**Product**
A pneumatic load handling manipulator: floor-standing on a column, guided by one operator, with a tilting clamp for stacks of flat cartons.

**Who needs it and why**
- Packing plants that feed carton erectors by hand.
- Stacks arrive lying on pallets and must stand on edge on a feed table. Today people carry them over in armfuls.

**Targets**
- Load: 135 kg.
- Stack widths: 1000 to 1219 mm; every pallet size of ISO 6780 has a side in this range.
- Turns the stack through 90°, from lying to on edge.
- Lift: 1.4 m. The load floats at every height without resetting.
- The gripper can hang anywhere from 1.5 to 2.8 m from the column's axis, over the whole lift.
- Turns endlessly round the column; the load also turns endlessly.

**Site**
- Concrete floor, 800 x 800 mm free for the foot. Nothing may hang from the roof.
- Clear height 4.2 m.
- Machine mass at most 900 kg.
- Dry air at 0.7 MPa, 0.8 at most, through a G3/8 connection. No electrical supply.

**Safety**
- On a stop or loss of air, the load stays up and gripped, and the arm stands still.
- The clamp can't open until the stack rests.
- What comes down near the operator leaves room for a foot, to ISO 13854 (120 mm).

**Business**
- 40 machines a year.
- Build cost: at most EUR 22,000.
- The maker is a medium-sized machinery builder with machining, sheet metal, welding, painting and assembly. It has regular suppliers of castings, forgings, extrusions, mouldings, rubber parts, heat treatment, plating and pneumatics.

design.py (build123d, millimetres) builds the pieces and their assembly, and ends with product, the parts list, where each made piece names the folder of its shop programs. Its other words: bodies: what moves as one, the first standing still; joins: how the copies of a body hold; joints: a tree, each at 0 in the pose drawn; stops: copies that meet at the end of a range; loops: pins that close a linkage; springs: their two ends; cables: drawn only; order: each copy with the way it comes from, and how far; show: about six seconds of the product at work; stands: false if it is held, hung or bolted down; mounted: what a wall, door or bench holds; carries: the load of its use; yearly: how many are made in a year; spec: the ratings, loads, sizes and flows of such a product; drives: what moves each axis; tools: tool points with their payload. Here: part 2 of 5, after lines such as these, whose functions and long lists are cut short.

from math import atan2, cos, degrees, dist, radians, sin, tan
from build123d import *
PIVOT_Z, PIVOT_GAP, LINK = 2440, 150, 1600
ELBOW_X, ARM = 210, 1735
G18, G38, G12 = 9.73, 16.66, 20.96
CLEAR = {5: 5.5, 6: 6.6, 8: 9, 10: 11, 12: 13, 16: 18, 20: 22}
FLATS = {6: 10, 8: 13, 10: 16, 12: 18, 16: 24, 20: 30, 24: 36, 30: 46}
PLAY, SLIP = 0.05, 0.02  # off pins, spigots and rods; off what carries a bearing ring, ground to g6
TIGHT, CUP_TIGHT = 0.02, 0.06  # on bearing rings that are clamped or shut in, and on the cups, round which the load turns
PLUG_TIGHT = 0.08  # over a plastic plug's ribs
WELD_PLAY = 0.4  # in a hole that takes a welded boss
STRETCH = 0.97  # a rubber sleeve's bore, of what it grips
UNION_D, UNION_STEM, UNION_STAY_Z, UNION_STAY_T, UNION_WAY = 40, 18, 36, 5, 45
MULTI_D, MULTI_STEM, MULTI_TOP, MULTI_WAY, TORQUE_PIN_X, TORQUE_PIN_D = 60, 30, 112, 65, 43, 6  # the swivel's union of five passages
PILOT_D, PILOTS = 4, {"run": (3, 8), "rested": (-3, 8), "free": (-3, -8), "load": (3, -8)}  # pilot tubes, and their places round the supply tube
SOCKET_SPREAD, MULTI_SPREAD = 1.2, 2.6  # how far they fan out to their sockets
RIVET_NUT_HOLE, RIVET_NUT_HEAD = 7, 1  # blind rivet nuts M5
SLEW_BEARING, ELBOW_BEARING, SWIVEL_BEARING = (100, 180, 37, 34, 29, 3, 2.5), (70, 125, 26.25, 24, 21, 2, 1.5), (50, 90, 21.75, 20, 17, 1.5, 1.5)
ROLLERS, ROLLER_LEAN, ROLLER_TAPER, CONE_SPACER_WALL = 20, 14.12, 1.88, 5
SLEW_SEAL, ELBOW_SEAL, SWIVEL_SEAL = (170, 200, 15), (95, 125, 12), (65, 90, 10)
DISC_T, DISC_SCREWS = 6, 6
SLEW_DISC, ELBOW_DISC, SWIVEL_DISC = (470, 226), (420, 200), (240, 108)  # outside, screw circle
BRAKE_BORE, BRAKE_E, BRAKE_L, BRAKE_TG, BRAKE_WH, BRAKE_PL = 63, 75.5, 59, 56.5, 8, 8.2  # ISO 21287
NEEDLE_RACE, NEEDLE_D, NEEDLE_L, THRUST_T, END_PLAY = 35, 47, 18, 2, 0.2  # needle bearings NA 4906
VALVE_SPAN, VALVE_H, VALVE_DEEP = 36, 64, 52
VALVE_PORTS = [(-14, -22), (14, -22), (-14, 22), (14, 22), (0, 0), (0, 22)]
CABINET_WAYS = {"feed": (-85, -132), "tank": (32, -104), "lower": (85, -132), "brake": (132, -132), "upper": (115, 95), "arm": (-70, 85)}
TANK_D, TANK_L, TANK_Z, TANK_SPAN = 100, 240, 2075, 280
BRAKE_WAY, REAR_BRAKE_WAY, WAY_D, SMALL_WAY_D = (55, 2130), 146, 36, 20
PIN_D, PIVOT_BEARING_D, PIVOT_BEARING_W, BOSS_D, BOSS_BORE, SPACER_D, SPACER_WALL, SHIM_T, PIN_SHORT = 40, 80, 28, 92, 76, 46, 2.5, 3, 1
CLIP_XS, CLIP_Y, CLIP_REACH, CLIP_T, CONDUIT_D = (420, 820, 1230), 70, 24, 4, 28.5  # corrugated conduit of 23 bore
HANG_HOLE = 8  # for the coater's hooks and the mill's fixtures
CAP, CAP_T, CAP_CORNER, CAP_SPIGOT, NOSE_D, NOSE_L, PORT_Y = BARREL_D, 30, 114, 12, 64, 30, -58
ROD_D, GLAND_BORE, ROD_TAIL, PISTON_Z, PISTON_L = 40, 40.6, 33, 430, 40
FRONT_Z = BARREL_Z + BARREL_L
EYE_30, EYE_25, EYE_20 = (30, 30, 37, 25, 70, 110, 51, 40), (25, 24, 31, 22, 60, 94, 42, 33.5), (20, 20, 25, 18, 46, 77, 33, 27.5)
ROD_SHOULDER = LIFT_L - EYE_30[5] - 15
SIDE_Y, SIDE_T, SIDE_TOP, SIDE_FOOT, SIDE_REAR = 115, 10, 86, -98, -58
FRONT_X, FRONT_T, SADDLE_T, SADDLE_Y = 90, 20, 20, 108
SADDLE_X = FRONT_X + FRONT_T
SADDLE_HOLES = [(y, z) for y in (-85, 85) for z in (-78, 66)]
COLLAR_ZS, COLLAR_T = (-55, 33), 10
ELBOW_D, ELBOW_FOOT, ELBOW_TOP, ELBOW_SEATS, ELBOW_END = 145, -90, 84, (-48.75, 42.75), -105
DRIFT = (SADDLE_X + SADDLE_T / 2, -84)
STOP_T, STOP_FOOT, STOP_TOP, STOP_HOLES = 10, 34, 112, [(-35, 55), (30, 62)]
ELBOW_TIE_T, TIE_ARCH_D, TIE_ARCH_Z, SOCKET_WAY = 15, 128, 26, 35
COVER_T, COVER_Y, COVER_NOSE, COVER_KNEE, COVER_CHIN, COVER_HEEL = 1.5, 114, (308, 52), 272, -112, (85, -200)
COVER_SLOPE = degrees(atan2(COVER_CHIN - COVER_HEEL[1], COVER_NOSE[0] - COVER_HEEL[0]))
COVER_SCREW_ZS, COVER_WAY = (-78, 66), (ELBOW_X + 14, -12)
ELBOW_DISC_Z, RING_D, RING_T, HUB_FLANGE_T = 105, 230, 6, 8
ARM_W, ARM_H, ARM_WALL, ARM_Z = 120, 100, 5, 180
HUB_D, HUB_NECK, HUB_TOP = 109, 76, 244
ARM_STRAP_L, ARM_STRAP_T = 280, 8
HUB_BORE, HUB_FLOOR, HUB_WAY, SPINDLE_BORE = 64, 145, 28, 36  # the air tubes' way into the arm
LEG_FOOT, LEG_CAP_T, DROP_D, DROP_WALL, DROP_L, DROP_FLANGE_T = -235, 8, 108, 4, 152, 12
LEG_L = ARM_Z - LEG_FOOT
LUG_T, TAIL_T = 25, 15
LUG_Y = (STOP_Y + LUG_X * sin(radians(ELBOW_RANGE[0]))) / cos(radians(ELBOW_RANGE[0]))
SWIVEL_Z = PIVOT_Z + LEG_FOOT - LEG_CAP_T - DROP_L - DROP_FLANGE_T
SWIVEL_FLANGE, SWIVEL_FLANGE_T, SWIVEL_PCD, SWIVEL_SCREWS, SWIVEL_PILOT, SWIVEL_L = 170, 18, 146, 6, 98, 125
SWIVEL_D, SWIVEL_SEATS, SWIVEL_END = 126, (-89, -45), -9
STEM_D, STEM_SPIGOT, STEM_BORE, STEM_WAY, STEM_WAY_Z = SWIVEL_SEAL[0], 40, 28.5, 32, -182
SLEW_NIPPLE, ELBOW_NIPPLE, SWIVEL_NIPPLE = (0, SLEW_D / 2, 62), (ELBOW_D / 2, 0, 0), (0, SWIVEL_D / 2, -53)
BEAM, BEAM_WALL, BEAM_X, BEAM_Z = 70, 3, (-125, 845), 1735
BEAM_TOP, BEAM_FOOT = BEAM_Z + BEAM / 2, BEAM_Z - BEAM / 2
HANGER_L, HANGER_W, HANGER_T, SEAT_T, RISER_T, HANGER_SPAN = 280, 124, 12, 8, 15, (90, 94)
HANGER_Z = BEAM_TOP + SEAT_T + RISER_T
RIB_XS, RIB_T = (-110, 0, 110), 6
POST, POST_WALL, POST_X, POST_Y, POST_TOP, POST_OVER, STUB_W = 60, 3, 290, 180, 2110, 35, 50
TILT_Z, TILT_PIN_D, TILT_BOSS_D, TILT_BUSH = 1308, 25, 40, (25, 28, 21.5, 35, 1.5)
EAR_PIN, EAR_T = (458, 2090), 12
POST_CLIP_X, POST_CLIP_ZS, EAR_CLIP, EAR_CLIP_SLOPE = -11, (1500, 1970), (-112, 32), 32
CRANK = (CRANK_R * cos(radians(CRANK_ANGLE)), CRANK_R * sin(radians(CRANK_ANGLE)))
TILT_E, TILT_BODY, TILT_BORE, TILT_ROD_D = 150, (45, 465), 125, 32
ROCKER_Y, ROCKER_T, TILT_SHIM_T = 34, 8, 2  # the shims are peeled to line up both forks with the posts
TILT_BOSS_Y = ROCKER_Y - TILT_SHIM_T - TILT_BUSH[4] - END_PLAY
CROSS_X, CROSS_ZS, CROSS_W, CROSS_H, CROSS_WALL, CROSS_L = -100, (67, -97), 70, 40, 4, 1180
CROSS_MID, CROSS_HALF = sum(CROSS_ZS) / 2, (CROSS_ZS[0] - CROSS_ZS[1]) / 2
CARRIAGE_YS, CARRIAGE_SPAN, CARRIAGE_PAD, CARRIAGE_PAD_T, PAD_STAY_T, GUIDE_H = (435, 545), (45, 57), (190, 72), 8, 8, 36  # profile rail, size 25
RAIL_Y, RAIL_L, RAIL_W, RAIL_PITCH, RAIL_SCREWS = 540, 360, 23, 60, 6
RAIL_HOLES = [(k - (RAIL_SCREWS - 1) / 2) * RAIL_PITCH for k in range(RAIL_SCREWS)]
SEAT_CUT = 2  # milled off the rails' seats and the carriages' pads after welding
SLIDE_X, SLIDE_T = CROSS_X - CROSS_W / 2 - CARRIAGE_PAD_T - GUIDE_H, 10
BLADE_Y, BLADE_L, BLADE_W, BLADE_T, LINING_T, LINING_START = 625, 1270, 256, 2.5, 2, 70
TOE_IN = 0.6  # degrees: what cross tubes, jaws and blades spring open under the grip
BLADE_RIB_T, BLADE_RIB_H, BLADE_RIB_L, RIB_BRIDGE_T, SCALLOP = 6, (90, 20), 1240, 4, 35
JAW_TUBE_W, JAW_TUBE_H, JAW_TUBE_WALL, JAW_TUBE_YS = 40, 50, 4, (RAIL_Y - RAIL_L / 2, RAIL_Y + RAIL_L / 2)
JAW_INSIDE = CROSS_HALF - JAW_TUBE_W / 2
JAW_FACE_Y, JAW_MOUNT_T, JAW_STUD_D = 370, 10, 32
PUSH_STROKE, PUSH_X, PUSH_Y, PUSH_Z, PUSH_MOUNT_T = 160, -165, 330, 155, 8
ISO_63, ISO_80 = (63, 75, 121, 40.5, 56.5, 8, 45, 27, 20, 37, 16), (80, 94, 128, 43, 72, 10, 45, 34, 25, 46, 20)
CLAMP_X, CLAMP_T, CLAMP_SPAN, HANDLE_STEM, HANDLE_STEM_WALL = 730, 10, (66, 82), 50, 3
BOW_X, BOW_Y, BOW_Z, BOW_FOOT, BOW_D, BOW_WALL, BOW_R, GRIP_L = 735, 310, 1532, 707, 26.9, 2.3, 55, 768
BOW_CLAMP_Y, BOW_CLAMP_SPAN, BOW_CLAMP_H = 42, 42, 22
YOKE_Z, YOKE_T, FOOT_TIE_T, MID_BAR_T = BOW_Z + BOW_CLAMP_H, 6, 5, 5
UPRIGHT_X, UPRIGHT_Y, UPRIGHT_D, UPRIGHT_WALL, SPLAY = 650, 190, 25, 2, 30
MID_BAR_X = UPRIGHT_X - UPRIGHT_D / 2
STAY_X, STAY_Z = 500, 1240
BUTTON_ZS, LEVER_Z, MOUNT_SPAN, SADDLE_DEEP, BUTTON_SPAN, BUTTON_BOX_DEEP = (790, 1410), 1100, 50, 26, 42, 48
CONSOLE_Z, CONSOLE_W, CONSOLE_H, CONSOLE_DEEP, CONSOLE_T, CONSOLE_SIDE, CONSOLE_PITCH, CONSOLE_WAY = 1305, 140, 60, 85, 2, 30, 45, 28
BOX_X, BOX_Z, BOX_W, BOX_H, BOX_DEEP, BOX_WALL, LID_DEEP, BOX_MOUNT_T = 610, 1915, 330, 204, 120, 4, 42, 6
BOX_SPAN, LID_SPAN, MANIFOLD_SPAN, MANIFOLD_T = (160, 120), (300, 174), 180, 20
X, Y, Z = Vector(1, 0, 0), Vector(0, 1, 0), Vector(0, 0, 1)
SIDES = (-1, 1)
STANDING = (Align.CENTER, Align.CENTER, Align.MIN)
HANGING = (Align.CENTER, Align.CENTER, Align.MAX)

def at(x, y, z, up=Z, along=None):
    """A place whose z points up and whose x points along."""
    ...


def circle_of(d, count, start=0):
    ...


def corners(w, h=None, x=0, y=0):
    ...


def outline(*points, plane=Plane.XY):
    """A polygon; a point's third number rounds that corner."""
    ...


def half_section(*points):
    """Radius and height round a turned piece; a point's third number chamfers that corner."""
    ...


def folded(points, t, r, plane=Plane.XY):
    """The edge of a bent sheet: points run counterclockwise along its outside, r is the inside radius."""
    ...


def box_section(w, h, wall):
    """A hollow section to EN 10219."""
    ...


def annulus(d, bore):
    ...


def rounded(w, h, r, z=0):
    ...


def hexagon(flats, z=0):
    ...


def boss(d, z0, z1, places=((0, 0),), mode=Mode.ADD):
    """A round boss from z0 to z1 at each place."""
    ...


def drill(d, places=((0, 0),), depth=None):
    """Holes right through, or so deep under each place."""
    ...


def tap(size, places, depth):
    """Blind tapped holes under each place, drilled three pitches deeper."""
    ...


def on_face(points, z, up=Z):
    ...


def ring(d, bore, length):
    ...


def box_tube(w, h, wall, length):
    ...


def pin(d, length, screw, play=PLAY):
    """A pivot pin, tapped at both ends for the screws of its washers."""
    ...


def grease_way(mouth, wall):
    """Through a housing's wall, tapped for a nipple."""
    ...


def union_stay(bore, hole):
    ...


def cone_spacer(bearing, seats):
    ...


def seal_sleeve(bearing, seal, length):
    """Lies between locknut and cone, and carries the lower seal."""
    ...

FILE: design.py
# Elbow


def make_elbow_side():
    with BuildPart() as plate:
        extrude(outline((SIDE_REAR, SIDE_TOP, 8), (SIDE_REAR, -PIVOT_GAP - 42, 50), (40, -PIVOT_GAP - 42, 45), (90, SIDE_FOOT - 8, 30), (138, SIDE_FOOT - 4, 8), (138, SIDE_TOP, 5)), SIDE_T)
        drill(PIN_D, [(0, 0), (0, -PIVOT_GAP)])
        drill(10, [DRIFT, *STOP_HOLES])
        drill(HANG_HOLE, [(55, -105)])
    return plate.part


def make_elbow_front():
    with BuildPart() as plate:
        extrude(outline((-SIDE_Y, SIDE_FOOT), (SIDE_Y, SIDE_FOOT), (SIDE_Y, SIDE_TOP), (-SIDE_Y, SIDE_TOP)), FRONT_T)
        drill(110, [(0, -6)])
        drill(CLEAR[16], SADDLE_HOLES)
    return plate.part


def make_elbow_tie():
    """Closes the fork over the upper link and backs both stop plates, so that the two sides share the lug's blow."""
    half = SIDE_Y + SIDE_T
    with BuildPart() as plate:
        extrude(outline((-half, STOP_FOOT), (half, STOP_FOOT), (half, STOP_TOP, 3), (-half, STOP_TOP, 3)), ELBOW_TIE_T)
        drill(TIE_ARCH_D, [(0, TIE_ARCH_Z)])
        drill(SOCKET_WAY, [(y, z) for y, z in SADDLE_HOLES if z > STOP_FOOT])  # pass the upper saddle screws and their socket
    return plate.part


def make_elbow_saddle():
    """The drift screws turn it on the front plate, within the play of that plate's holes; four bolts then hold 9.8 kN m at a friction of 0.2 on the bare faces, against 6.3."""
    with BuildPart() as plate:
        extrude(outline((-SADDLE_Y, SIDE_FOOT, 4), (SADDLE_Y, SIDE_FOOT, 4), (SADDLE_Y, SIDE_TOP, 4), (-SADDLE_Y, SIDE_TOP, 4)), SADDLE_T)
        extrude(Pos(0, -6) * rounded(130, 50, 20), SADDLE_T, mode=Mode.SUBTRACT)
        drill(16, SADDLE_HOLES)
    return plate.part


def make_elbow_collar():
    back = SADDLE_X + SADDLE_T - ELBOW_X
    with BuildPart() as plate:
        extrude(outline((back, -104), (0, -104, 5), (0, 104, 5), (back, 104)), COLLAR_T)
        drill(ELBOW_D + WELD_PLAY)
    return plate.part


def make_elbow_housing():
    seat, (low, high) = (ELBOW_BEARING[1] - CUP_TIGHT) / 2, ELBOW_SEATS
    with BuildPart() as housing:
        revolve(half_section((seat, ELBOW_FOOT, 1), (ELBOW_D / 2, ELBOW_FOOT, 1), (ELBOW_D / 2, ELBOW_TOP, 1), (seat, ELBOW_TOP, 1), (seat, high), (seat - 5, high), (seat - 5, low), (seat, low)))
        grease_way(at(*ELBOW_NIPPLE, X), ELBOW_D / 2 - seat + 5)
    return housing.part


def make_elbow_cone_spacer():
    return cone_spacer(ELBOW_BEARING, ELBOW_SEATS)


def make_elbow_sleeve():
    return seal_sleeve(ELBOW_BEARING, ELBOW_SEAL, ELBOW_SEATS[0] - ELBOW_BEARING[2] - ELBOW_FOOT)


def make_cover_stud():
    return ring(14, 5, COVER_NOSE[0] - COVER_T - ELBOW_X - ELBOW_D / 2)  # tapped M5


def make_elbow_cover():
    (nose, flat), (heel, low) = COVER_NOSE, COVER_HEEL
    with BuildPart() as cover:
        extrude(folded([(heel, -COVER_Y), (COVER_KNEE, -COVER_Y), (nose, -flat), (nose, flat), (COVER_KNEE, COVER_Y), (heel, COVER_Y)], COVER_T, 2, Plane.XY.offset(low)), ELBOW_TOP - low)
        extrude(outline((heel, low), (nose, low), (nose, COVER_CHIN - 0.4), (nose - 1, COVER_CHIN - 0.4), plane=Plane.XZ), COVER_Y, both=True, mode=Mode.SUBTRACT)
        for s in SIDES:  # the slanting facets' edges are square to the sheet
            knee, chin = Vector(COVER_KNEE, s * COVER_Y, low + (COVER_KNEE - heel) * tan(radians(COVER_SLOPE))), Vector(nose, s * flat, COVER_CHIN)
            facet = Wire.make_polygon([corner - Z * drop for corner, drop in ((knee, 0.1), (chin, 0.1), (chin, 5), (knee, 5))])
            extrude(Face(facet), 2 * COVER_T, both=True, mode=Mode.SUBTRACT)
        extrude(outline((heel, SIDE_FOOT - 6), (133, SIDE_FOOT - 6, 3), (133, ELBOW_TOP), (heel, ELBOW_TOP), plane=Plane.XZ), COVER_Y, both=True, mode=Mode.SUBTRACT)
        extrude(outline((heel, 35), (176, 35, 3), (176, ELBOW_TOP), (heel, ELBOW_TOP), plane=Plane.XZ), COVER_Y, mode=Mode.SUBTRACT)  # passes the brake's bracket
        drill(SMALL_WAY_D, [at(COVER_WAY[0], -COVER_Y, COVER_WAY[1], -Y)], 5)  # the brake's tube
        drill(CLEAR[5], [at(0, 0, z, X) for z in COVER_SCREW_ZS])
    return cover.part


def make_cover_floor():
    (nose, flat), heel = COVER_NOSE, COVER_HEEL[0]
    knee, tip = ((x - heel) / cos(radians(COVER_SLOPE)) for x in (COVER_KNEE, nose))
    with BuildPart() as plate:
        extrude(outline((0, -COVER_Y), (knee, -COVER_Y), (tip, -flat), (tip, flat), (knee, COVER_Y), (0, COVER_Y)), COVER_T)
    return plate.part


def make_stop_plate():
    with BuildPart() as plate:
        extrude(outline((SIDE_REAR, STOP_FOOT, 12), (52, 42, 14), (52, 82, 14), (-15, STOP_TOP, 10), (-90, STOP_TOP, 6), (-90, 88, 10)), STOP_T)
        drill(CLEAR[10], STOP_HOLES)
    return plate.part


# Second arm


def make_elbow_spindle():
    r, collar, land = ELBOW_BEARING[0] / 2, ELBOW_SEATS[1] + ELBOW_BEARING[2], ELBOW_SEAL[0] / 2
    hub, neck = ELBOW_DISC_Z + DISC_T + HUB_FLANGE_T, ARM_Z + ARM_H / 2
    with BuildPart() as spindle:
        revolve(half_section(
            (SPINDLE_BORE / 2, ELBOW_END, 2), (r, ELBOW_END, 1.5), (r, -87), (r - 1.5, -87), (r - 1.5, -82), (r - SLIP / 2, -82), (r - SLIP / 2, collar), (land, collar, 1), (land, hub),
            (HUB_D / 2, hub), (HUB_D / 2, neck), (HUB_NECK / 2, neck), (HUB_NECK / 2, HUB_TOP, 1),
            (HUB_BORE / 2, HUB_TOP, 1), (HUB_BORE / 2, HUB_FLOOR), (SPINDLE_BORE / 2, HUB_FLOOR, 2)))
        drill(HUB_WAY, [at(HUB_D / 2, 0, ARM_Z, X)], 30)
    return spindle.part


def make_hub_flange():
    with BuildPart() as plate:
        extrude(annulus(RING_D, ELBOW_SEAL[0] + WELD_PLAY), HUB_FLANGE_T)
        drill(8, circle_of(ELBOW_DISC[1], DISC_SCREWS))
    return plate.part


def make_elbow_disc():
    with BuildPart() as disc:
        extrude(annulus(ELBOW_DISC[0], 165), DISC_T)
        drill(CLEAR[8], circle_of(ELBOW_DISC[1], DISC_SCREWS))
    return disc.part


def make_disc_ring():
    with BuildPart() as plate:
        extrude(annulus(RING_D + 30, 165), RING_T)
        drill(CLEAR[8], circle_of(ELBOW_DISC[1], DISC_SCREWS))
    return plate.part


def make_arm_tube():
    with BuildPart() as tube:
        extrude(Plane.YZ * box_section(ARM_W, ARM_H, ARM_WALL), ARM + ARM_W)
        split(bisect_by=Plane((ARM, 0, 0), z_dir=(-ARM_H, 0, ARM_W)))  # the mitre
        drill(HUB_D + WELD_PLAY)
    return tube.part


def make_arm_strap():
    """Rings the hub's neck, so that the 66 kN in the arm's top wall hang on the hub by form as well as by the seams."""
    with BuildPart() as plate:
        extrude(outline((0, -HUB_D / 2), (ARM_STRAP_L, -15, 10), (ARM_STRAP_L, 15, 10), (0, HUB_D / 2)), ARM_STRAP_T)
        Cylinder(HUB_D / 2, ARM_STRAP_T, align=STANDING)
        drill(HUB_NECK + WELD_PLAY)
    return plate.part


def make_arm_leg():
    with BuildPart() as tube:
        extrude(box_section(ARM_W, ARM_W, ARM_WALL), LEG_L + ARM_H)
        split(bisect_by=Plane((0, 0, LEG_L), z_dir=(ARM_H, 0, -ARM_W)))  # the mitre
    return tube.part


def make_leg_cap():
    with BuildPart() as plate:
        extrude(rounded(ARM_W, ARM_W, 2 * ARM_WALL), LEG_CAP_T)
        drill(70)
    return plate.part


def make_drop_tube():
    return ring(DROP_D, DROP_D - 2 * DROP_WALL, DROP_L)


def make_drop_stay():
    with BuildPart() as plate:
        add(union_stay(DROP_D - 2 * DROP_WALL, MULTI_WAY))
        extrude(Pos(TORQUE_PIN_X + 6, 0) * rounded(19, TORQUE_PIN_D + 0.2, 2), UNION_STAY_T, mode=Mode.SUBTRACT)  # takes the union's torque pin
    return plate.part


def make_drop_flange():
    """Its bore takes the swivel housing's pilot, and is milled and kept free of paint."""
    with BuildPart() as plate:
        extrude(annulus(SWIVEL_FLANGE, SWIVEL_PILOT + WELD_PLAY), DROP_FLANGE_T)
        drill(CLEAR[10], circle_of(SWIVEL_PCD, SWIVEL_SCREWS))
    return plate.part


def make_arm_tail():
    with BuildPart() as plate:
        extrude(outline((0, 0), (0, 26), (-195, 26, 2), (-175, 0, 4)), TAIL_T)
    return plate.part


def make_stop_lug():
    side, under = -ARM_W / 2, -ARM_H / 2
    with BuildPart() as plate:
        extrude(outline((-LUG_Y, -86), (side, -86), (side, -64), (20, -64), (30, under), (side, under), (side, -37), (side - 12, -37), (-LUG_Y, -66)), LUG_T)
    return plate.part


# Swivel


def make_swivel_housing():
    seat, (low, high), body = (SWIVEL_BEARING[1] - CUP_TIGHT) / 2, SWIVEL_SEATS, SWIVEL_D / 2
    with BuildPart() as housing:
        revolve(half_section(
            (seat, -SWIVEL_L, 1), (body, -SWIVEL_L, 1), (body, -90), (80, -90, 1), (80, -80), (68, -80), (68, -72), (80, -72), (80, -62), (body, -62),
            (body, -SWIVEL_FLANGE_T), (SWIVEL_FLANGE / 2, -SWIVEL_FLANGE_T), (SWIVEL_FLANGE / 2, 0, 1), (SWIVEL_PILOT / 2, 0), (SWIVEL_PILOT / 2, 4, 0.5),
            (seat, 4, 1), (seat, high), (seat - 5, high), (seat - 5, low), (seat, low)))
        drill(10, circle_of(SWIVEL_PCD, SWIVEL_SCREWS), SWIVEL_FLANGE_T)
        tap(6, on_face(circle_of(SWIVEL_DISC[1], DISC_SCREWS), -SWIVEL_L, -Z), 16)
        grease_way(at(*SWIVEL_NIPPLE, Y), body - seat + 5)
    return housing.part


def make_swivel_shaft():
    r, collar, foot = SWIVEL_BEARING[0] / 2, SWIVEL_SEATS[0] - SWIVEL_BEARING[2], HANGER_Z + HANGER_T - SWIVEL_Z
    with BuildPart() as shaft:
        revolve(half_section(
            (0, foot - 8), (STEM_SPIGOT / 2, foot - 8, 1), (STEM_SPIGOT / 2, foot), (STEM_D / 2, foot), (STEM_D / 2, collar, 1), (r - SLIP / 2, collar),
            (r - SLIP / 2, -29), (r - 1.2, -29), (r - 1.2, -25), (r, -25), (r, SWIVEL_END, 1.2), (0, SWIVEL_END)))
        drill(STEM_BORE)  # the air tubes' way
        drill(MULTI_STEM, [(0, 0, SWIVEL_END)], 15)  # tapped M30 x 1.5 for the union
        drill(STEM_WAY, [at(0, STEM_D / 2, STEM_WAY_Z, Y)], STEM_D / 2)
    return shaft.part


def make_swivel_cone_spacer():
    return cone_spacer(SWIVEL_BEARING, SWIVEL_SEATS)


def make_swivel_disc():
    with BuildPart() as disc:
        extrude(annulus(SWIVEL_DISC[0], STEM_D + 2), DISC_T)
        drill(CLEAR[6], circle_of(SWIVEL_DISC[1], DISC_SCREWS))
    return disc.part


def make_hanger_plate():
    with BuildPart() as plate:
        extrude(rounded(HANGER_L, HANGER_W, 8), HANGER_T)
        drill(STEM_SPIGOT + WELD_PLAY)
        drill(10, corners(*HANGER_SPAN))
    return plate.part


# Tool frame


def make_tool_beam():
    return box_tube(BEAM, BEAM, BEAM_WALL, BEAM_X[1] - BEAM_X[0])


def make_seat_plate():
    with BuildPart() as plate:
        extrude(rounded(HANGER_L, HANGER_W, 8), SEAT_T)
        drill(CLEAR[10], corners(*HANGER_SPAN))
    return plate.part


def make_riser():
    with BuildPart() as block:
        extrude(rounded(120, HANGER_W, 8), RISER_T)
        drill(CLEAR[10], corners(*HANGER_SPAN))
    return block.part


def make_seat_rib():
    with BuildPart() as plate:
        extrude(outline((0, 0), (0, -60), (5, -60), (26, -6), (26, 0)), RIB_T)
    return plate.part


def make_post_stub():
    return box_tube(STUB_W, POST, POST_WALL, POST_Y - POST / 2 - BEAM / 2)


def make_post():
    with BuildPart() as tube:
        extrude(Pos(0, 0, -POST_OVER) * box_section(POST, POST, POST_WALL), POST_TOP - TILT_Z + POST_OVER)
        drill(TILT_BOSS_D + WELD_PLAY, [at(0, 0, 0, Y)])
        drill(RIVET_NUT_HOLE, [at(POST_CLIP_X, 0, z - TILT_Z, Y) for z in POST_CLIP_ZS])
    return tube.part


def make_tilt_boss():
    r, end = TILT_BUSH[1] / 2, TILT_BOSS_Y
    with BuildPart() as part:
        revolve(half_section((r, -end, 0.5), (TILT_BOSS_D / 2, -end, 0.5), (TILT_BOSS_D / 2, end, 0.5), (r, end, 0.5)))
    return part.part


def make_ear():
    rear = POST_X - POST / 2 - EAR_PIN[0]
    with BuildPart() as plate:
        extrude(outline((rear, -35, 5), (rear + POST, -35, 5), (-80, -12, 40), (30, -38, 28), (30, 22, 28), (-95, 68, 40), (rear, 60, 40)), EAR_T)
        drill(TILT_PIN_D)
        drill(5, [EAR_CLIP])
    return plate.part


def make_tilt_pin():
    return pin(TILT_PIN_D, 2 * (ROCKER_Y + ROCKER_T), 8)


def make_crank_spacer():
    length = ROCKER_Y - EYE_25[2] / 2 - END_PLAY
    with BuildPart() as spacer:
        revolve(half_section((12.6, 0, 0.5), (30, 0, 1), (30, length, 1), (12.6, length, 0.5)))
    return spacer.part


def make_box_mount():
    foot = BEAM_TOP - BOX_Z
    with BuildPart() as plate:
        extrude(outline((-27, foot), (27, foot), (40, -90, 20), (105, -75, 10), (105, 75, 10), (-105, 75, 10), (-105, -75, 10), (-40, -90, 20)), BOX_MOUNT_T)
        extrude(rounded(136, 90, 20), BOX_MOUNT_T, mode=Mode.SUBTRACT)
        drill(6, corners(*BOX_SPAN) + [(s * MANIFOLD_SPAN / 2, 0) for s in SIDES])
    return plate.part


# Cross slide and jaws


def make_rocker():
    back = CROSS_X + CROSS_W / 2
    notch = lambda z: [(CROSS_X, z + CROSS_H / 2 + 0.1), (back, z + CROSS_H / 2 + 0.1), (back, z - CROSS_H / 2 - 0.1), (CROSS_X, z - CROSS_H / 2 - 0.1)]
    throat = [(CROSS_X, CROSS_MID + 50), (-36, CROSS_MID + 50, 5), (-36, CROSS_MID - 50, 5), (CROSS_X, CROSS_MID - 50)]  # passes the jaw cylinder and its tubes
    with BuildPart() as plate:
        extrude(outline(
            (CROSS_X, 100), *notch(CROSS_ZS[0]), *throat, *notch(CROSS_ZS[1]), (CROSS_X, -132), (-50, -132, 10), (-5, -108, 40), (140, -152, 40), (CRANK[0] + 34, -152, 32),
            (CRANK[0] + 34, -88, 30), (112, -72, 40), (25, 55, 60), (-20, 100, 20)), ROCKER_T)
        drill(TILT_PIN_D, [(0, 0), CRANK])
    return plate.part


def make_cross_tube():
    return box_tube(CROSS_W, CROSS_H, CROSS_WALL, CROSS_L)


def carriage_holes():
    return [p for y in CARRIAGE_YS for p in corners(*CARRIAGE_SPAN, x=y - sum(CARRIAGE_YS) / 2)]


def make_carriage_pad():
    with BuildPart() as plate:
        extrude(rounded(*CARRIAGE_PAD, 8), CARRIAGE_PAD_T)
        drill(CLEAR[8], carriage_holes())
    return plate.part


def make_pad_stay():
    """Straddles the cross tube and backs the carriage pad."""
    inside, over = (CROSS_H + WELD_PLAY) / 2, CROSS_W + 18
    half = [(inside, CROSS_W, 2 * CROSS_WALL), (inside, 0), (40, 0), (40, over, 14)]
    with BuildPart() as plate:
        extrude(outline(*half, *[(-x, *rest) for x, *rest in half[::-1]]), PAD_STAY_T)
    return plate.part


def make_jaw_cylinder_mount():
    half, face = CROSS_HALF - CROSS_H / 2, ISO_80[1] / 2 + 1
    edge = [(20, -half), (20, -face, 2), (face, -face, 6), (face, face, 6), (20, face, 2), (20, half)]
    with BuildPart() as plate:  # front face of an ISO 15552 cylinder
        extrude(outline(*edge, *[(-x, *rest) for x, *rest in edge[::-1]]), JAW_MOUNT_T)
        drill(ISO_80[6] + 0.3)
        Box(2 * face, ISO_80[8] + 2, JAW_MOUNT_T, align=(Align.MAX, Align.CENTER, Align.MIN), mode=Mode.SUBTRACT)  # lets the rod in from the side
        drill(CLEAR[10], corners(ISO_80[4]))
    return plate.part


def make_pusher_mount():
    foot = CROSS_ZS[0] + CROSS_H / 2 - PUSH_Z
    with BuildPart() as angle:  # front face of an ISO 15552 cylinder
        extrude(folded([(42, PUSH_MOUNT_T), (foot, PUSH_MOUNT_T), (foot, PUSH_X - CROSS_X - 15)], PUSH_MOUNT_T, PUSH_MOUNT_T, Plane.YZ), 42, both=True)
        drill(ISO_63[6] + 0.3)
        drill(CLEAR[8], corners(ISO_63[4]))
    return angle.part


def make_pusher_disc():
    with BuildPart() as disc:  # tapped M16 x 1.5
        revolve(half_section((8, 0), (15, 0, 1), (15, 20), (50, 20, 1), (50, 28, 1), (8, 28)))
    return disc.part


def scallop(x, half, t):
    """Hollows the edge at x, between the blade's ribs."""
    r = (half**2 + SCALLOP**2) / (2 * SCALLOP)
    boss(2 * r, 0, t, [(x + r - SCALLOP, 0)], Mode.SUBTRACT)


def make_slide_plate():
    half, shoulder = CROSS_HALF + JAW_TUBE_W / 2, CROSS_HALF - RAIL_W / 2
    with BuildPart() as plate:
        extrude(rounded(RAIL_L, 2 * half, 3), SLIDE_T)
        scallop(RAIL_L / 2, JAW_INSIDE - BLADE_RIB_T - 4, SLIDE_T)
        extrude(Pos(-52, 0) * rounded(200, 104, 20), SLIDE_T, mode=Mode.SUBTRACT)  # saves weight
        with Locations(*[(0, s * half, SLIDE_T) for s in SIDES]):  # the rails' seats and shoulders
            Box(RAIL_L, 2 * (half - shoulder), SEAT_CUT, align=HANGING, mode=Mode.SUBTRACT)
        drill(6, [(x, s * CROSS_HALF) for x in RAIL_HOLES for s in SIDES])
        drill(HANG_HOLE, [(-166, 0), (62, 0)])
    return plate.part


def make_jaw_tube():
    """With the slide plate, two of them carry the 4.3 kN m of a grip at the blade's tip."""
    with BuildPart() as tube:
        extrude(box_section(JAW_TUBE_W, JAW_TUBE_H, JAW_TUBE_WALL), RAIL_L)
        drill(CLEAR[8], [at(0, JAW_TUBE_H / 2, RAIL_L / 2 + x, Y) for x in RAIL_HOLES], JAW_TUBE_H / 2)  # clear the taps of the rail's screws
    return tube.part


def make_jaw_stud():
    length, r = CROSS_X - EYE_20[2] / 2 - SLIDE_X - SEAT_CUT, JAW_STUD_D / 2
    with BuildPart() as stud:
        revolve(half_section((0, 0), (r, 0), (r, length, 2), (0, length)))
        tap(20, [(0, 0, length)], 30)
    return stud.part


def make_blade():
    tongue, half = JAW_INSIDE - WELD_PLAY / 2, BLADE_W / 2
    edge = [(0, tongue), (JAW_TUBE_H, tongue), (JAW_TUBE_H, half - 16), (JAW_TUBE_H + 16, half), (BLADE_L, half, 8)]
    with BuildPart() as plate:
        extrude(outline(*[(x, -y, *r) for x, y, *r in edge], *edge[::-1]), BLADE_T)
    return plate.part


def make_blade_lining():
    half = BLADE_W / 2 - 1
    with BuildPart() as sheet:
        extrude(outline((LINING_START, -half), (BLADE_L - 1, -half, 7), (BLADE_L - 1, half, 7), (LINING_START, half)), LINING_T)
    return sheet.part


def make_blade_rib():
    """Laps the jaw tube; its lower edge sets the blade's toe-in."""
    (root, tip), toe = BLADE_RIB_H, BLADE_RIB_L * tan(radians(TOE_IN))
    with BuildPart() as plate:
        extrude(outline((0, 0), (BLADE_RIB_L, -toe), (BLADE_RIB_L, tip - toe, 10), (JAW_TUBE_H, root), (0, root)), BLADE_RIB_T)
    return plate.part


def make_rib_bridge():
    half, high = JAW_INSIDE - BLADE_RIB_T, BLADE_RIB_H[0]
    with BuildPart() as plate:
        extrude(outline((0, -half), (high, -half), (high, half), (0, half)), RIB_BRIDGE_T)
        scallop(high, half - 4, RIB_BRIDGE_T)
    return plate.part


# Handle


def make_clamp_plate():
    with BuildPart() as plate:
        extrude(rounded(96, 112, 8), CLAMP_T)
        drill(CLEAR[8], corners(*CLAMP_SPAN))
    return plate.part


def make_handle_stem():
    return box_tube(HANDLE_STEM, HANDLE_STEM, HANDLE_STEM_WALL, BEAM_FOOT - CLAMP_T - YOKE_Z - YOKE_T)


def make_handle_yoke():
    reach = BOW_X - UPRIGHT_X
    edge = [(-17, UPRIGHT_Y + 18, 15), (17, UPRIGHT_Y + 18, 15), (17, 58, 20), (reach + 34, 58, 8)]
    with BuildPart() as plate:
        extrude(outline(*edge, *[(x, -y, r) for x, y, r in edge[::-1]]), YOKE_T)
        drill(6, corners(BOW_CLAMP_SPAN, 2 * BOW_CLAMP_Y, x=reach))
        drill(10, [(CLAMP_X - UPRIGHT_X, 0)])  # vents the stem
    return plate.part


def make_upright():
    with BuildPart() as tube:
        extrude(annulus(UPRIGHT_D, UPRIGHT_D - 2 * UPRIGHT_WALL), YOKE_Z - BOW_FOOT)
        drill(CLEAR[5], [at(0, 0, z - BOW_FOOT + s * MOUNT_SPAN / 2, X) for z in (*BUTTON_ZS, LEVER_Z) for s in SIDES])
    return tube.part


def make_foot_tie():
    reach = BOW_X - UPRIGHT_X
    edge = [(-17, UPRIGHT_Y + 6, 20), (reach - 4, BOW_Y + 24, 15), (reach + 24, BOW_Y + 4, 15), (17, UPRIGHT_Y - 6, 20)]
    with BuildPart() as plate:
        extrude(outline(*edge, *[(x, -y, r) for x, y, r in edge[::-1]]), FOOT_TIE_T)
        drill(CLEAR[8], [(reach, s * BOW_Y) for s in SIDES])
    return plate.part


def make_mid_bar():
    top, half = CONSOLE_Z + CONSOLE_H / 2 + 4 - STAY_Z, CONSOLE_W / 2 + 5
    edge = [(UPRIGHT_Y + 8, -16, 4), (UPRIGHT_Y + 8, 16, 4), (half, 16, 8), (half, top, 4)]
    with BuildPart() as plate:
        extrude(outline(*edge, *[(-x, y, r) for x, y, r in edge[::-1]]), MID_BAR_T)
        drill(CLEAR[8])
        drill(CONSOLE_WAY, [(0, CONSOLE_Z - STAY_Z)])  # the console's conduit
    return plate.part


def make_console():
    half = CONSOLE_W / 2
    with BuildPart() as sheet:
        extrude(folded([(0, -half), (CONSOLE_DEEP, -half), (CONSOLE_DEEP, half), (0, half)], CONSOLE_T, CONSOLE_T), CONSOLE_H / 2, both=True)
        drill(22.5, [*[at(0, k * CONSOLE_PITCH, 0, X) for k in (-1, 0, 1)], at(CONSOLE_SIDE, 0, 0, Y)])  # panel holes to IEC 60947-5-1
    return sheet.part


def bent_tube(*points):
    with BuildPart() as tube:
        with BuildLine() as path:
            FilletPolyline(*points, radius=BOW_R)
        sweep(Pos(*points[0]) * annulus(BOW_D, BOW_D - 2 * BOW_WALL), path.wire())
    return tube.part


def make_handle_bow():
    foot = BOW_FOOT - BOW_Z
    return bent_tube((0, -BOW_Y, foot), (0, -BOW_Y, 0), (0, BOW_Y, 0), (0, BOW_Y, foot))


def make_handle_stay():
    return bent_tube((0, 0, BEAM_FOOT - STAY_Z), (0, 0, 0), (MID_BAR_X - MID_BAR_T - STAY_X, 0, 0))


def make_box_saddle():
    with BuildPart() as saddle:
        extrude(rounded(46, 96, 14, 3), SADDLE_DEEP - 3)
        drill(UPRIGHT_D, [at(0, 0, 0, Y)])
        drill(CLEAR[5], [(0, s * MOUNT_SPAN / 2) for s in SIDES])
    return saddle.part


# Bought parts


def cap_screw(d, length):
    head = {5: 8.5, 6: 10, 8: 13, 10: 16, 12: 18, 16: 24, 20: 30}[d]
    with BuildPart() as screw:
        revolve(half_section((0, -length), (d / 2, -length, 0.6), (d / 2, 0), (head / 2, 0), (head / 2, d, d / 10), (0, d)))
        extrude(hexagon(0.8 * d, d), -0.55 * d, mode=Mode.SUBTRACT)
    return screw.part


def button_screw(d, length):
    with BuildPart() as screw:
        revolve(outline((0, -length), (d / 2, -length), (d / 2, 0), (0.9 * d, 0), (0.9 * d, 0.15 * d), (0.5 * d, 0.55 * d, 0.4 * d), (0, 0.55 * d), plane=Plane.XZ))
        extrude(hexagon(0.55 * d, 0.55 * d), -0.35 * d, mode=Mode.SUBTRACT)
    return screw.part


def set_screw(d, length):
    with BuildPart() as screw:
        add(threaded_rod(d, length))
        extrude(hexagon(d / 2), -0.6 * d, mode=Mode.SUBTRACT)
    return screw.part


def make_rivet_nut():
    """As sold: the collar that folds up behind the sheet is left out"""
    with BuildPart() as part:
        revolve(half_section((2.5, -12), (3.45, -12, 0.4), (3.45, 0), (5, 0), (5, RIVET_NUT_HEAD), (2.8, RIVET_NUT_HEAD), (2.8, -6.5), (2.5, -6.5)))
    return part.part


def hex_blank(d, high):
    r = FLATS[d] * 0.58
    with BuildPart() as blank:
        extrude(hexagon(FLATS[d]), high)
        revolve(half_section((0, 0), (r, 0, 0.08 * d), (r, high, 0.08 * d), (0, high)), mode=Mode.INTERSECT)
    return blank.part


def hex_bolt(d, length):
    with BuildPart() as bolt:
        add(hex_blank(d, {6: 4, 8: 5.3, 10: 6.4, 16: 10}[d]))
        boss(d, -length, 0)
    return bolt.part


def nut(d, high):
    with BuildPart() as part:
        add(hex_blank(d, high))
        drill(d)
    return part.part


def locking_nut(d, high):
    r = 0.47 * FLATS[d]
    with BuildPart() as part:
        add(hex_blank(d, high))
        revolve(half_section((0, high / 2), (r, high / 2), (r, high + 0.3 * d, 0.1 * d), (0, high + 0.3 * d)))
        drill(d)
    return part.part


def threaded_rod(d, length):
    with BuildPart() as rod:
        revolve(half_section((0, -length), (d / 2, -length, 0.6), (d / 2, 0), (0, 0)))
    return rod.part


def locknut(d, outside, high):
    with BuildPart() as part:
        revolve(half_section((d / 2, 0), (outside / 2, 0, 3), (outside / 2, high), (d / 2, high)))
        with PolarLocations(outside / 2, 4):
            Box(7, 8, 3 * high, mode=Mode.SUBTRACT)
    return part.part


def roller_place(bearing):
    """The height at which the raceways' cones meet, and the distance from there to a roller's middle."""
    bore, outside, total, wide = bearing[:4]
    slant = (bore + outside) / 4 / sin(radians(ROLLER_LEAN))
    return total - 0.53 * wide - slant * cos(radians(ROLLER_LEAN)), slant


def bearing_cup(bearing):
    _, outside, _, _, wide, _, corner = bearing
    race = lambda z: ((z - roller_place(bearing)[0]) * tan(radians(ROLLER_LEAN + ROLLER_TAPER)) + 0.04, z)
    with BuildPart() as cup:
        revolve(outline(race(0), (outside / 2, 0, corner), (outside / 2, wide), race(wide), plane=Plane.XZ))
    return cup.part


def bearing_cone(bearing):
    """The inner ring with its rollers and cage."""
    bore, outside, total, wide, _, corner, _ = bearing
    (apex, slant), taper = roller_place(bearing), tan(radians(ROLLER_TAPER))
    roller, long, low, high = 2 * slant * taper, 0.68 * wide, total - 0.87 * wide, total - 0.19 * wide
    r0, r1 = ((z - apex) * tan(radians(ROLLER_LEAN - ROLLER_TAPER)) + 0.05 for z in (low, high))
    cage = [((bore + outside) / 4 + out * roller + s * 0.41 * wide * tan(radians(ROLLER_LEAN)), (low + high) / 2 + s * 0.41 * wide) for out, s in ((0.08, -1), (0.2, -1), (0.2, 1), (0.08, 1))]
    with BuildPart() as cone:
        revolve(half_section(*cage))
        with Locations(*[Rot(0, 0, 360 * k / ROLLERS) * Pos(0, 0, apex) * Rot(0, ROLLER_LEAN, 0) * Pos(0, 0, slant) for k in range(ROLLERS)]):
            Cone((slant - long / 2) * taper, (slant + long / 2) * taper, long)
        revolve(outline(
            (bore / 2, total - wide), (r0 + 0.12 * roller, total - wide), (r0 + 0.12 * roller, low), (r0, low), (r1, high),
            (r1 + 0.35 * roller, high), (r1 + 0.35 * roller, total), (bore / 2, total, corner), plane=Plane.XZ))
    return cone.part


def lip_seal(shaft, outside, wide):
    r, rim = shaft / 2, outside / 2
    with BuildPart() as seal:
        revolve(half_section((r + 1, wide), (r, wide / 3), (r + 1.5, wide / 4), (r + 2.2, wide - 2), (rim - 1.5, wide - 2), (rim - 1.5, 0), (rim, 0, 0.5), (rim, wide)))
    return seal.part


def u_cup(bore, outside, high):
    """Its lips point down, and stand free."""
    r, rim, end = bore / 2, outside / 2, high / 2
    with BuildPart() as seal:
        revolve(half_section((r + 0.1, end), (r - 0.5, 1 - end), (r + 1.2, -end), ((r + rim) / 2, 0), (rim - 1.2, -end), (rim + 0.5, 1 - end), (rim - 0.1, end)))
    return seal.part


def grommet(hole, panel):
    r, rim = hole / 2, 0.57 * hole
    with BuildPart() as part:
        revolve(half_section((r - 3, -2, 0.5), (rim, -2, 1), (rim, 0), (r, 0), (r, panel), (rim, panel), (rim, panel + 2, 1), (r - 3, panel + 2, 0.5)))
    return part.part


def o_ring(bore, cord):
    with BuildPart() as seal:
        Torus((bore + cord) / 2, cord / 2)
    return seal.part


def flanged_bush(bore, outside, length, flange, t):
    with BuildPart() as bush:
        revolve(half_section((bore / 2, t - length), (outside / 2, t - length, 0.5), (outside / 2, 0), (flange / 2, 0), (flange / 2, t), (bore / 2, t, 0.6)))
    return bush.part


def make_needle_bearing():
    """The outer ring with its needles and cage."""
    r, rim, end, rib = NEEDLE_RACE / 2, NEEDLE_D / 2, NEEDLE_L / 2, NEEDLE_L / 2 - 2.5
    with BuildPart() as bearing:
        extrude(annulus(NEEDLE_RACE + 4.5, NEEDLE_RACE + 2.5), rib, both=True)
        with PolarLocations(r + 1.5, 28):
            Cylinder(1.48, 2 * rib - 2)
        revolve(half_section((r + 0.5, -end), (rim, -end, 0.5), (rim, end, 0.5), (r + 0.5, end), (r + 0.5, rib), (r + 3, rib), (r + 3, -rib), (r + 0.5, -rib)))
    return bearing.part


def make_pivot_outer_ring():
    """With its two seals."""
    rim, end, lip = PIVOT_BEARING_D / 2, PIVOT_BEARING_W / 2, 24.75
    half = [(rim, end, 1), (34, end), (34, end - 1), (lip, end - 1)]
    with BuildPart() as race:
        Sphere(35.36)
        Cylinder(rim, 2 * end - 5, mode=Mode.INTERSECT)
    with BuildPart() as part:
        revolve(half_section(*half, *[(r, -z, *edge) for r, z, *edge in half[::-1]]))
        add(race.part, mode=Mode.SUBTRACT)
    return part.part


def make_pivot_inner_ring():
    """With its two rows of rollers, which are drawn straight"""
    half = [(24.7, 10), (24.7, PIVOT_BEARING_W / 2), (PIN_D / 2, PIVOT_BEARING_W / 2, 0.5)]
    with BuildPart() as part:
        revolve(half_section((26.7, 0), *half, *[(r, -z, *edge) for r, z, *edge in half[::-1]]))
        with Locations(*[Rot(0, 0, 20 * k + 10) * Rot(0, s * 10.5, 0) * Pos(30.5, 0, 0) for k in range(18) for s in SIDES]):
            Cylinder(4.6, 8)
    return part.part


def make_grease_nipple():
    with BuildPart() as nipple:  # DIN 71412 A
        extrude(hexagon(11), 3)
        revolve(half_section((0, -5.5), (G18 / 2, -5.5, 0.5), (G18 / 2, 1), (2.3, 5), (2.3, 6), (3.25, 7.5), (3.25, 8.5), (2, 10.5), (0, 10.5)))
    return nipple.part


def rod_end(bore, thread, ball, wide, eye, length, threaded, shank):
    """Ball and eye are drawn as one, which turns on its pin"""
    across = [at(0, 0, 0, Y)]
    with BuildPart() as end:
        revolve(half_section((0, -length), (shank / 2, -length), (shank / 2, -eye / 2 - 8), (wide / 2 - 1, -eye / 2 + 4), (0, -eye / 2 + 4)))
        extrude(hexagon(shank + 1, -length), thread / 2)
        boss(eye, -wide / 2, wide / 2, across)
        boss(bore + 8, -ball / 2, ball / 2, across)
        drill(bore, across)
        with Locations(*[at(0, s * ball / 2, 0, Y * s) for s in SIDES]):
            Cone(bore / 2, bore / 2 + 1, 1, align=HANGING, mode=Mode.SUBTRACT)
        drill(thread, [at(0, 0, -length, -Z)], threaded)
    return end.part


def make_bellows():
    length, folds = ROD_SHOULDER - FRONT_Z - CAP_T - NOSE_L - 3, 16
    ridge = [(NOSE_D / 2 + 1 - 7 * (k % 2), 3 + k * (length - 18) / (2 * folds - 1)) for k in range(2 * folds)]
    cuff, neck = STRETCH * NOSE_D / 2, STRETCH * ROD_D / 2
    inside = [(cuff, -12), (cuff, 1), *ridge, (neck, length - 12), (neck, length)]
    with BuildPart() as bellows:
        revolve(half_section(*inside, *[(r + 2.5, z) for r, z in inside[::-1]]))
        for r, z in ((cuff, -10), (neck, length - 9)):  # its two steel band clips, drawn as part of it
            extrude(Pos(0, 0, z) * annulus(2 * r + 7, 2 * r + 4), 7)
    return bellows.part


def stud_length(thread):
    return min(9, 0.9 * thread)

def push_in_elbow(thread, tube):
    """Its thread points down; the tube leaves along x, 1.8 tube diameters up."""
    high, branch = 1.8 * tube, [at(0, 0, 1.8 * tube, X)]
    with BuildPart() as elbow:
        extrude(hexagon(thread + 3), tube / 2)
        boss(thread, -stud_length(thread), 0)
        boss(1.5 * tube, 0, high + 0.8 * tube)
        boss(1.4 * tube, 0, 2.2 * tube, branch)
        boss(0.6 * tube, -thread, high + 0.3 * tube, mode=Mode.SUBTRACT)
        boss(0.55 * tube, 0, 3 * tube, branch, Mode.SUBTRACT)
        boss(tube, tube, 3 * tube, branch, Mode.SUBTRACT)
    return elbow.part


def pilot_height(tube):
    return 2.5 * tube + 5


def piloted_elbow(thread, tube):
    """With a second, small socket over the first."""
    high = pilot_height(tube)
    with BuildPart() as elbow:
        add(push_in_elbow(thread, tube))
        boss(1.5 * tube, 2.5 * tube, high + 5)
        boss(7, 0, 2.2 * tube, [at(0, 0, high, X)])
        boss(PILOT_D, 0, 3 * tube, [at(0, 0, high, X)], Mode.SUBTRACT)
    return elbow.part


def branch_elbow(thread, tube):
    with BuildPart() as elbow:
        add(piloted_elbow(thread, tube))
        boss(2.5, 0, pilot_height(tube), mode=Mode.SUBTRACT)
    return elbow.part


def make_slew_union_rotor():
    with BuildPart() as rotor:
        extrude(hexagon(27), 9)
        revolve(half_section((0, -12), (G12 / 2, -12, 1), (G12 / 2, 12), (UNION_STEM / 2, 12), (UNION_STEM / 2, 36), (0, 36)))
        drill(9)
    return rotor.part


def make_slew_union_housing():
    with BuildPart() as housing:
        revolve(half_section((0, 12), (UNION_D / 2, 12, 1), (UNION_D / 2, 52, 3), (10, 52), (10, 66), (0, 66)))
        boss(UNION_STEM + PLAY, 0, 36 + PLAY, mode=Mode.SUBTRACT)
        drill(9)
        drill(12, [(0, 0, 66)], 14)
    return housing.part


def galleries(fan):
    """For each pilot passage of the swivel's union: its socket, the height of its gallery, and a place there that points at the socket."""
    return [((fan * x, fan * y), z, at(0, 0, z, Vector(x, y, 0).normalized(), Z)) for (x, y), z in zip(PILOTS.values(), (30, 46, 62, 78))]


def make_swivel_union_rotor():
    with BuildPart() as rotor:
        extrude(hexagon(41), 9)
        revolve(half_section((0, -12), (MULTI_STEM / 2, -12, 1), (MULTI_STEM / 2, MULTI_TOP - 20), (0, MULTI_TOP - 20)))
        drill(9)
        drill(12, [at(0, 0, -12, -Z)], 14)
        for point, z, outward in galleries(SOCKET_SPREAD):
            boss(PILOT_D, -12, 0, [point], Mode.SUBTRACT)
            boss(3, 0, z + 2, [point], Mode.SUBTRACT)
            boss(2.5, 10, MULTI_STEM, [outward], Mode.SUBTRACT)
    return rotor.part


def make_swivel_union_housing():
    with BuildPart() as housing:
        revolve(half_section((0, 12), (MULTI_D / 2, 12, 1), (MULTI_D / 2, MULTI_TOP, 3), (0, MULTI_TOP)))
        extrude(Pos(TORQUE_PIN_X - 8, 0) * rounded(24, 12, 4, UNION_STAY_Z - 12), 8)
        boss(TORQUE_PIN_D, UNION_STAY_Z - 4, UNION_STAY_Z + 10, [(TORQUE_PIN_X, 0)])
        boss(MULTI_STEM + PLAY, 0, MULTI_TOP - 20 + PLAY, mode=Mode.SUBTRACT)
        drill(9)
        drill(12, [(0, 0, MULTI_TOP)], 14)
        for point, z, outward in galleries(MULTI_SPREAD):
            drill(PILOT_D, [(*point, MULTI_TOP)], 12)
            boss(3, z - 2, MULTI_TOP, [point], Mode.SUBTRACT)
            boss(2.5, 0, 22, [outward], Mode.SUBTRACT)
            boss(MULTI_STEM + 4, z - 2, z + 2, mode=Mode.SUBTRACT)
    return housing.part


def make_silencer():
    with BuildPart() as silencer:
        extrude(hexagon(19), 5)
        revolve(half_section((0, -9), (G38 / 2, -9, 1), (G38 / 2, 5), (6, 22), (0, 22)))
        drill(8)
    return silencer.part


def make_tank():
    port = [at(CABINET_WAYS["tank"][0], 0, 0, Y)]
    with BuildPart() as tank:
        Cylinder(TANK_D / 2, TANK_L, rotation=(0, 90, 0))
        fillet(tank.edges().filter_by(GeomType.CIRCLE), 30)
        Cylinder(TANK_D / 2 - 2.5, TANK_L - 60, rotation=(0, 90, 0), mode=Mode.SUBTRACT)
        extrude(rounded(TANK_SPAN + 24, 40, 5, TANK_D / 2 - 2), 4)
        drill(CLEAR[6], [(s * TANK_SPAN / 2, 0) for s in SIDES])
        boss(22, TANK_D / 2 - 2, TANK_D / 2 + 2, port)
        boss(12, 0, TANK_D, port, Mode.SUBTRACT)
    return tank.part


def valve(tubes, knob=0, bowl=0, gauge=False):
    """A valve on two screws, with a socket for each of its tubes, and its knob, bowl and gauge if it has them."""
    stem = [at(0, 0, VALVE_DEEP / 2 + 2, Y)]
    with BuildPart() as body:
        extrude(rounded(52, VALVE_H, 4), VALVE_DEEP)
        if knob:
            boss(32, 0, VALVE_H / 2 + knob, stem)
        if bowl:
            boss(38, -VALVE_H / 2 - bowl, 0, stem)
        if gauge:
            boss(24, VALVE_DEEP, VALVE_DEEP + 16)
        for k, d in tubes.items():
            drill(d, [(*VALVE_PORTS[k], VALVE_DEEP)], 14)
        drill(CLEAR[6], [(s * VALVE_SPAN / 2, 0) for s in SIDES])
    return body.part


def panel_valve():
    """For a 22 mm panel hole: the supply passes through two sockets underneath, and the signal leaves on top."""
    with BuildPart() as body:
        extrude(rounded(30, 36, 3), -28)
        boss(22, 0, 12)
        drill(PILOT_D, [at(0, 18, -14, Y), *[at(s * 6, -18, -14, -Y) for s in SIDES]], 10)
    return body.part


def make_selector():
    with BuildPart() as selector:
        add(panel_valve())
        extrude(rounded(7, 20, 2, 12), 16)
    return selector.part


def make_stop_valve():
    with BuildPart() as body:
        add(panel_valve())
        boss(10, 12, 24)
    return body.part


def make_stop_button():
    with BuildPart() as button:
        revolve(outline((5, 16), (20, 16), (20, 28, 7), (0, 28), (0, 24), (5, 24), plane=Plane.XZ))
    return button.part


def make_load_regulator():
    with BuildPart() as body:
        add(panel_valve())
        revolve(half_section((0, 12), (10, 12), (10, 34, 2), (0, 34)))
    return body.part


def make_shut_off_valve():
    with BuildPart() as body:
        extrude(rounded(34, 42, 3), -40)
        boss(22, 0, 12)
        extrude(rounded(7, 20, 2, 12), 16)
        drill(7, [at(0, 0, 21, X)])  # takes a padlock
        drill(12, [at(0, s * 10, -40, -Z) for s in SIDES], 14)
    return body.part


def make_jaw_sensor():
    with BuildPart() as body:  # its ribbed tongue is pressed into a sensor slot of an ISO 15552 cylinder
        extrude(rounded(34, 12, 2), 12)
        Box(30, 5 + PLUG_TIGHT, 3, align=HANGING)
        drill(PILOT_D, [at(17, 0, 7, X)], 10)
    return body.part


def conduit_clip(d):
    loop = [at(0, CLIP_REACH, d / 2 + CLIP_T, X)]
    with BuildPart() as clip:
        extrude(Pos(0, 8) * rounded(24, 30, 3), CLIP_T)
        boss(d + 6, -12, 12, loop)
        drill(d + 0.5, loop)
        drill(CLEAR[5])
    return clip.part


def round_plug(d, bore):
    r = (bore + PLUG_TIGHT) / 2
    with BuildPart() as plug:
        revolve(half_section((0, 0), (r - 2, 0), (r - 2, -12), (r, -12, 1), (r, 0), (d / 2, 0), (d / 2, 2, 1), (0, 2)))
    return plug.part


def square_plug(w, h, wall):
    with BuildPart() as plug:
        extrude(rounded(w, h, 2 * wall), 4)
        extrude(rounded(w - 2 * wall + PLUG_TIGHT, h - 2 * wall + PLUG_TIGHT, wall + 1), -12)
        extrude(rounded(w - 2 * wall - 5, h - 2 * wall - 5, 3), -12, mode=Mode.SUBTRACT)
    return plug.part


def make_brake_cylinder():
    with BuildPart() as body:
        extrude(rounded(BRAKE_E, BRAKE_E, 7.5), BRAKE_L)
        boss(BRAKE_BORE, 2 * BRAKE_PL, BRAKE_L - 2 * BRAKE_PL, mode=Mode.SUBTRACT)
        boss(16.1, 0, 2 * BRAKE_PL, mode=Mode.SUBTRACT)
        drill(6.8, corners(BRAKE_TG))
        drill(G18, [at(BRAKE_E / 2, 0, BRAKE_L - BRAKE_PL, X)], 10)
    return body.part


def make_brake_piston():
    front = 2 * BRAKE_PL + 10
    with BuildPart() as rod:
        boss(BRAKE_BORE - 0.2, front, BRAKE_L - 2 * BRAKE_PL - 0.1)
        boss(16, -BRAKE_WH, front)
        drill(10, [at(0, 0, -BRAKE_WH, -Z)], 16)
    return rod.part


def make_tilt_cylinder():
    rear, front = TILT_BODY
    with BuildPart() as body:
        for z in (rear, front - 40):
            extrude(rounded(TILT_E, TILT_E, 14, z), 40)
        for side in (X, -X, -Y):  # the cast caps' pockets and scallops
            extrude(Plane(side * TILT_E / 2 + Z * (rear + 24), Z, side) * rounded(22, 64, 4), -3, mode=Mode.SUBTRACT)
            drill(100, [Plane(side * TILT_E / 2 + Z * (front + 22), Z, side).location], 3)
        boss(TILT_E - 8, rear, front)
        with BuildSketch(Plane.XY.offset(rear)):  # the barrel's four lobes
            with PolarLocations(72, 4, 45):
                RectangleRounded(48, 30, 13)
        extrude(amount=front - rear)
        extrude(outline((-28, -28, 27), (28, -28, 27), (40, rear), (-40, rear), plane=Plane.XZ), POST / 2 - END_PLAY, both=True)
        drill(TILT_PIN_D, [at(0, 0, 0, Y)])
        boss(60, front, front + 34)
        extrude(rounded(56, 110, 26, front + 34), 12)  # stroke collar
        boss(TILT_BORE, rear + 40, front - 40, mode=Mode.SUBTRACT)
        boss(TILT_ROD_D + 0.1, front - 40, front + 50, mode=Mode.SUBTRACT)
        for z, s in ((rear + 20, 1), (front - 20, -1)):
            drill(G38, [at(0, TILT_E / 2, z, Y)], 36)
            drill(10, [at(0, TILT_E / 2 - 30, z, Z * -s)], 25)
    return body.part


def make_tilt_rod():
    shoulder = -EYE_25[5] - 12
    with BuildPart() as rod:  # from the middle of the rod end
        boss(TILT_BORE - 0.2, -534, -478)
        boss(TILT_ROD_D, -478, shoulder)
        boss(24, shoulder, shoulder + 46)
    return rod.part


def slide_cylinder(size, stroke):
    """ISO 15552: the front face is z = 0, and the ports face +y."""
    bore, wide, short, cap, span, screw, collar, nose, rod = size[:9]
    length = short + stroke
    with BuildPart() as body:
        for z in (-length, -cap):
            extrude(rounded(wide, wide, wide / 10, z), cap)
        with BuildSketch(Plane.XY.offset(-cap)):
            RectangleRounded(wide - 3, wide - 3, 9)
            with PolarLocations(wide / 2 - 1.5, 4):
                with Locations((0, -12), (0, 12)):
                    Rectangle(6, 5, mode=Mode.SUBTRACT)  # sensor slots
        extrude(amount=2 * cap - length)
        boss(collar, -length - 4, nose)
        boss(bore, cap - length, -cap, mode=Mode.SUBTRACT)
        boss(rod + 0.2, -cap, nose, mode=Mode.SUBTRACT)
        drill(screw, corners(span) + on_face(corners(span), -length, -Z), 16)
        drill(G38, cylinder_ports(size, stroke), 11)
    return body.part


def cylinder_ports(size, stroke):
    wide, short, cap = size[1:4]
    return [at(0, wide / 2, -cap / 2, Y, -Z), at(0, wide / 2, cap / 2 - short - stroke, Y, Z)]


def slide_rod(size, stroke):
    (bore, _, short, cap), (d, shoulder, thread) = size[:4], size[8:]
    rear = cap - short - stroke
    with BuildPart() as rod:
        boss(bore - 0.2, rear + 0.1, -cap - stroke - 0.1)
        boss(d, rear + 1, shoulder)
        boss(thread, shoulder, shoulder + 2 * thread)
    return rod.part


def rail_section(gap):
    side = RAIL_W / 2 + gap
    half = [(side, -gap), (side, 8), (side - 3.2, 11), (side - 3.2, 14), (side, 17), (side, 22 + gap)]
    return outline(*half, *[(-y, z) for y, z in half[::-1]], plane=Plane.YZ)


def make_rail():
    with BuildPart() as rail:
        extrude(rail_section(0), RAIL_L / 2, both=True)
        drill(7, [(x, 0) for x in RAIL_HOLES])
        drill(11, [(x, 0, 22) for x in RAIL_HOLES], 9)
    return rail.part


def make_carriage():
    half = [(24, 5.5), (24, 22), (35, 22), (35, GUIDE_H)]
    with BuildPart() as block:
        extrude(outline(*half, *[(-y, z) for y, z in half[::-1]], plane=Plane.YZ), 29, both=True)
        extrude(rounded(84, 47, 2, 6), 28)  # end caps
        extrude(rail_section(0.05), 50, both=True, mode=Mode.SUBTRACT)
        drill(8, on_face(corners(*CARRIAGE_SPAN), GUIDE_H), 14)
    return block.part
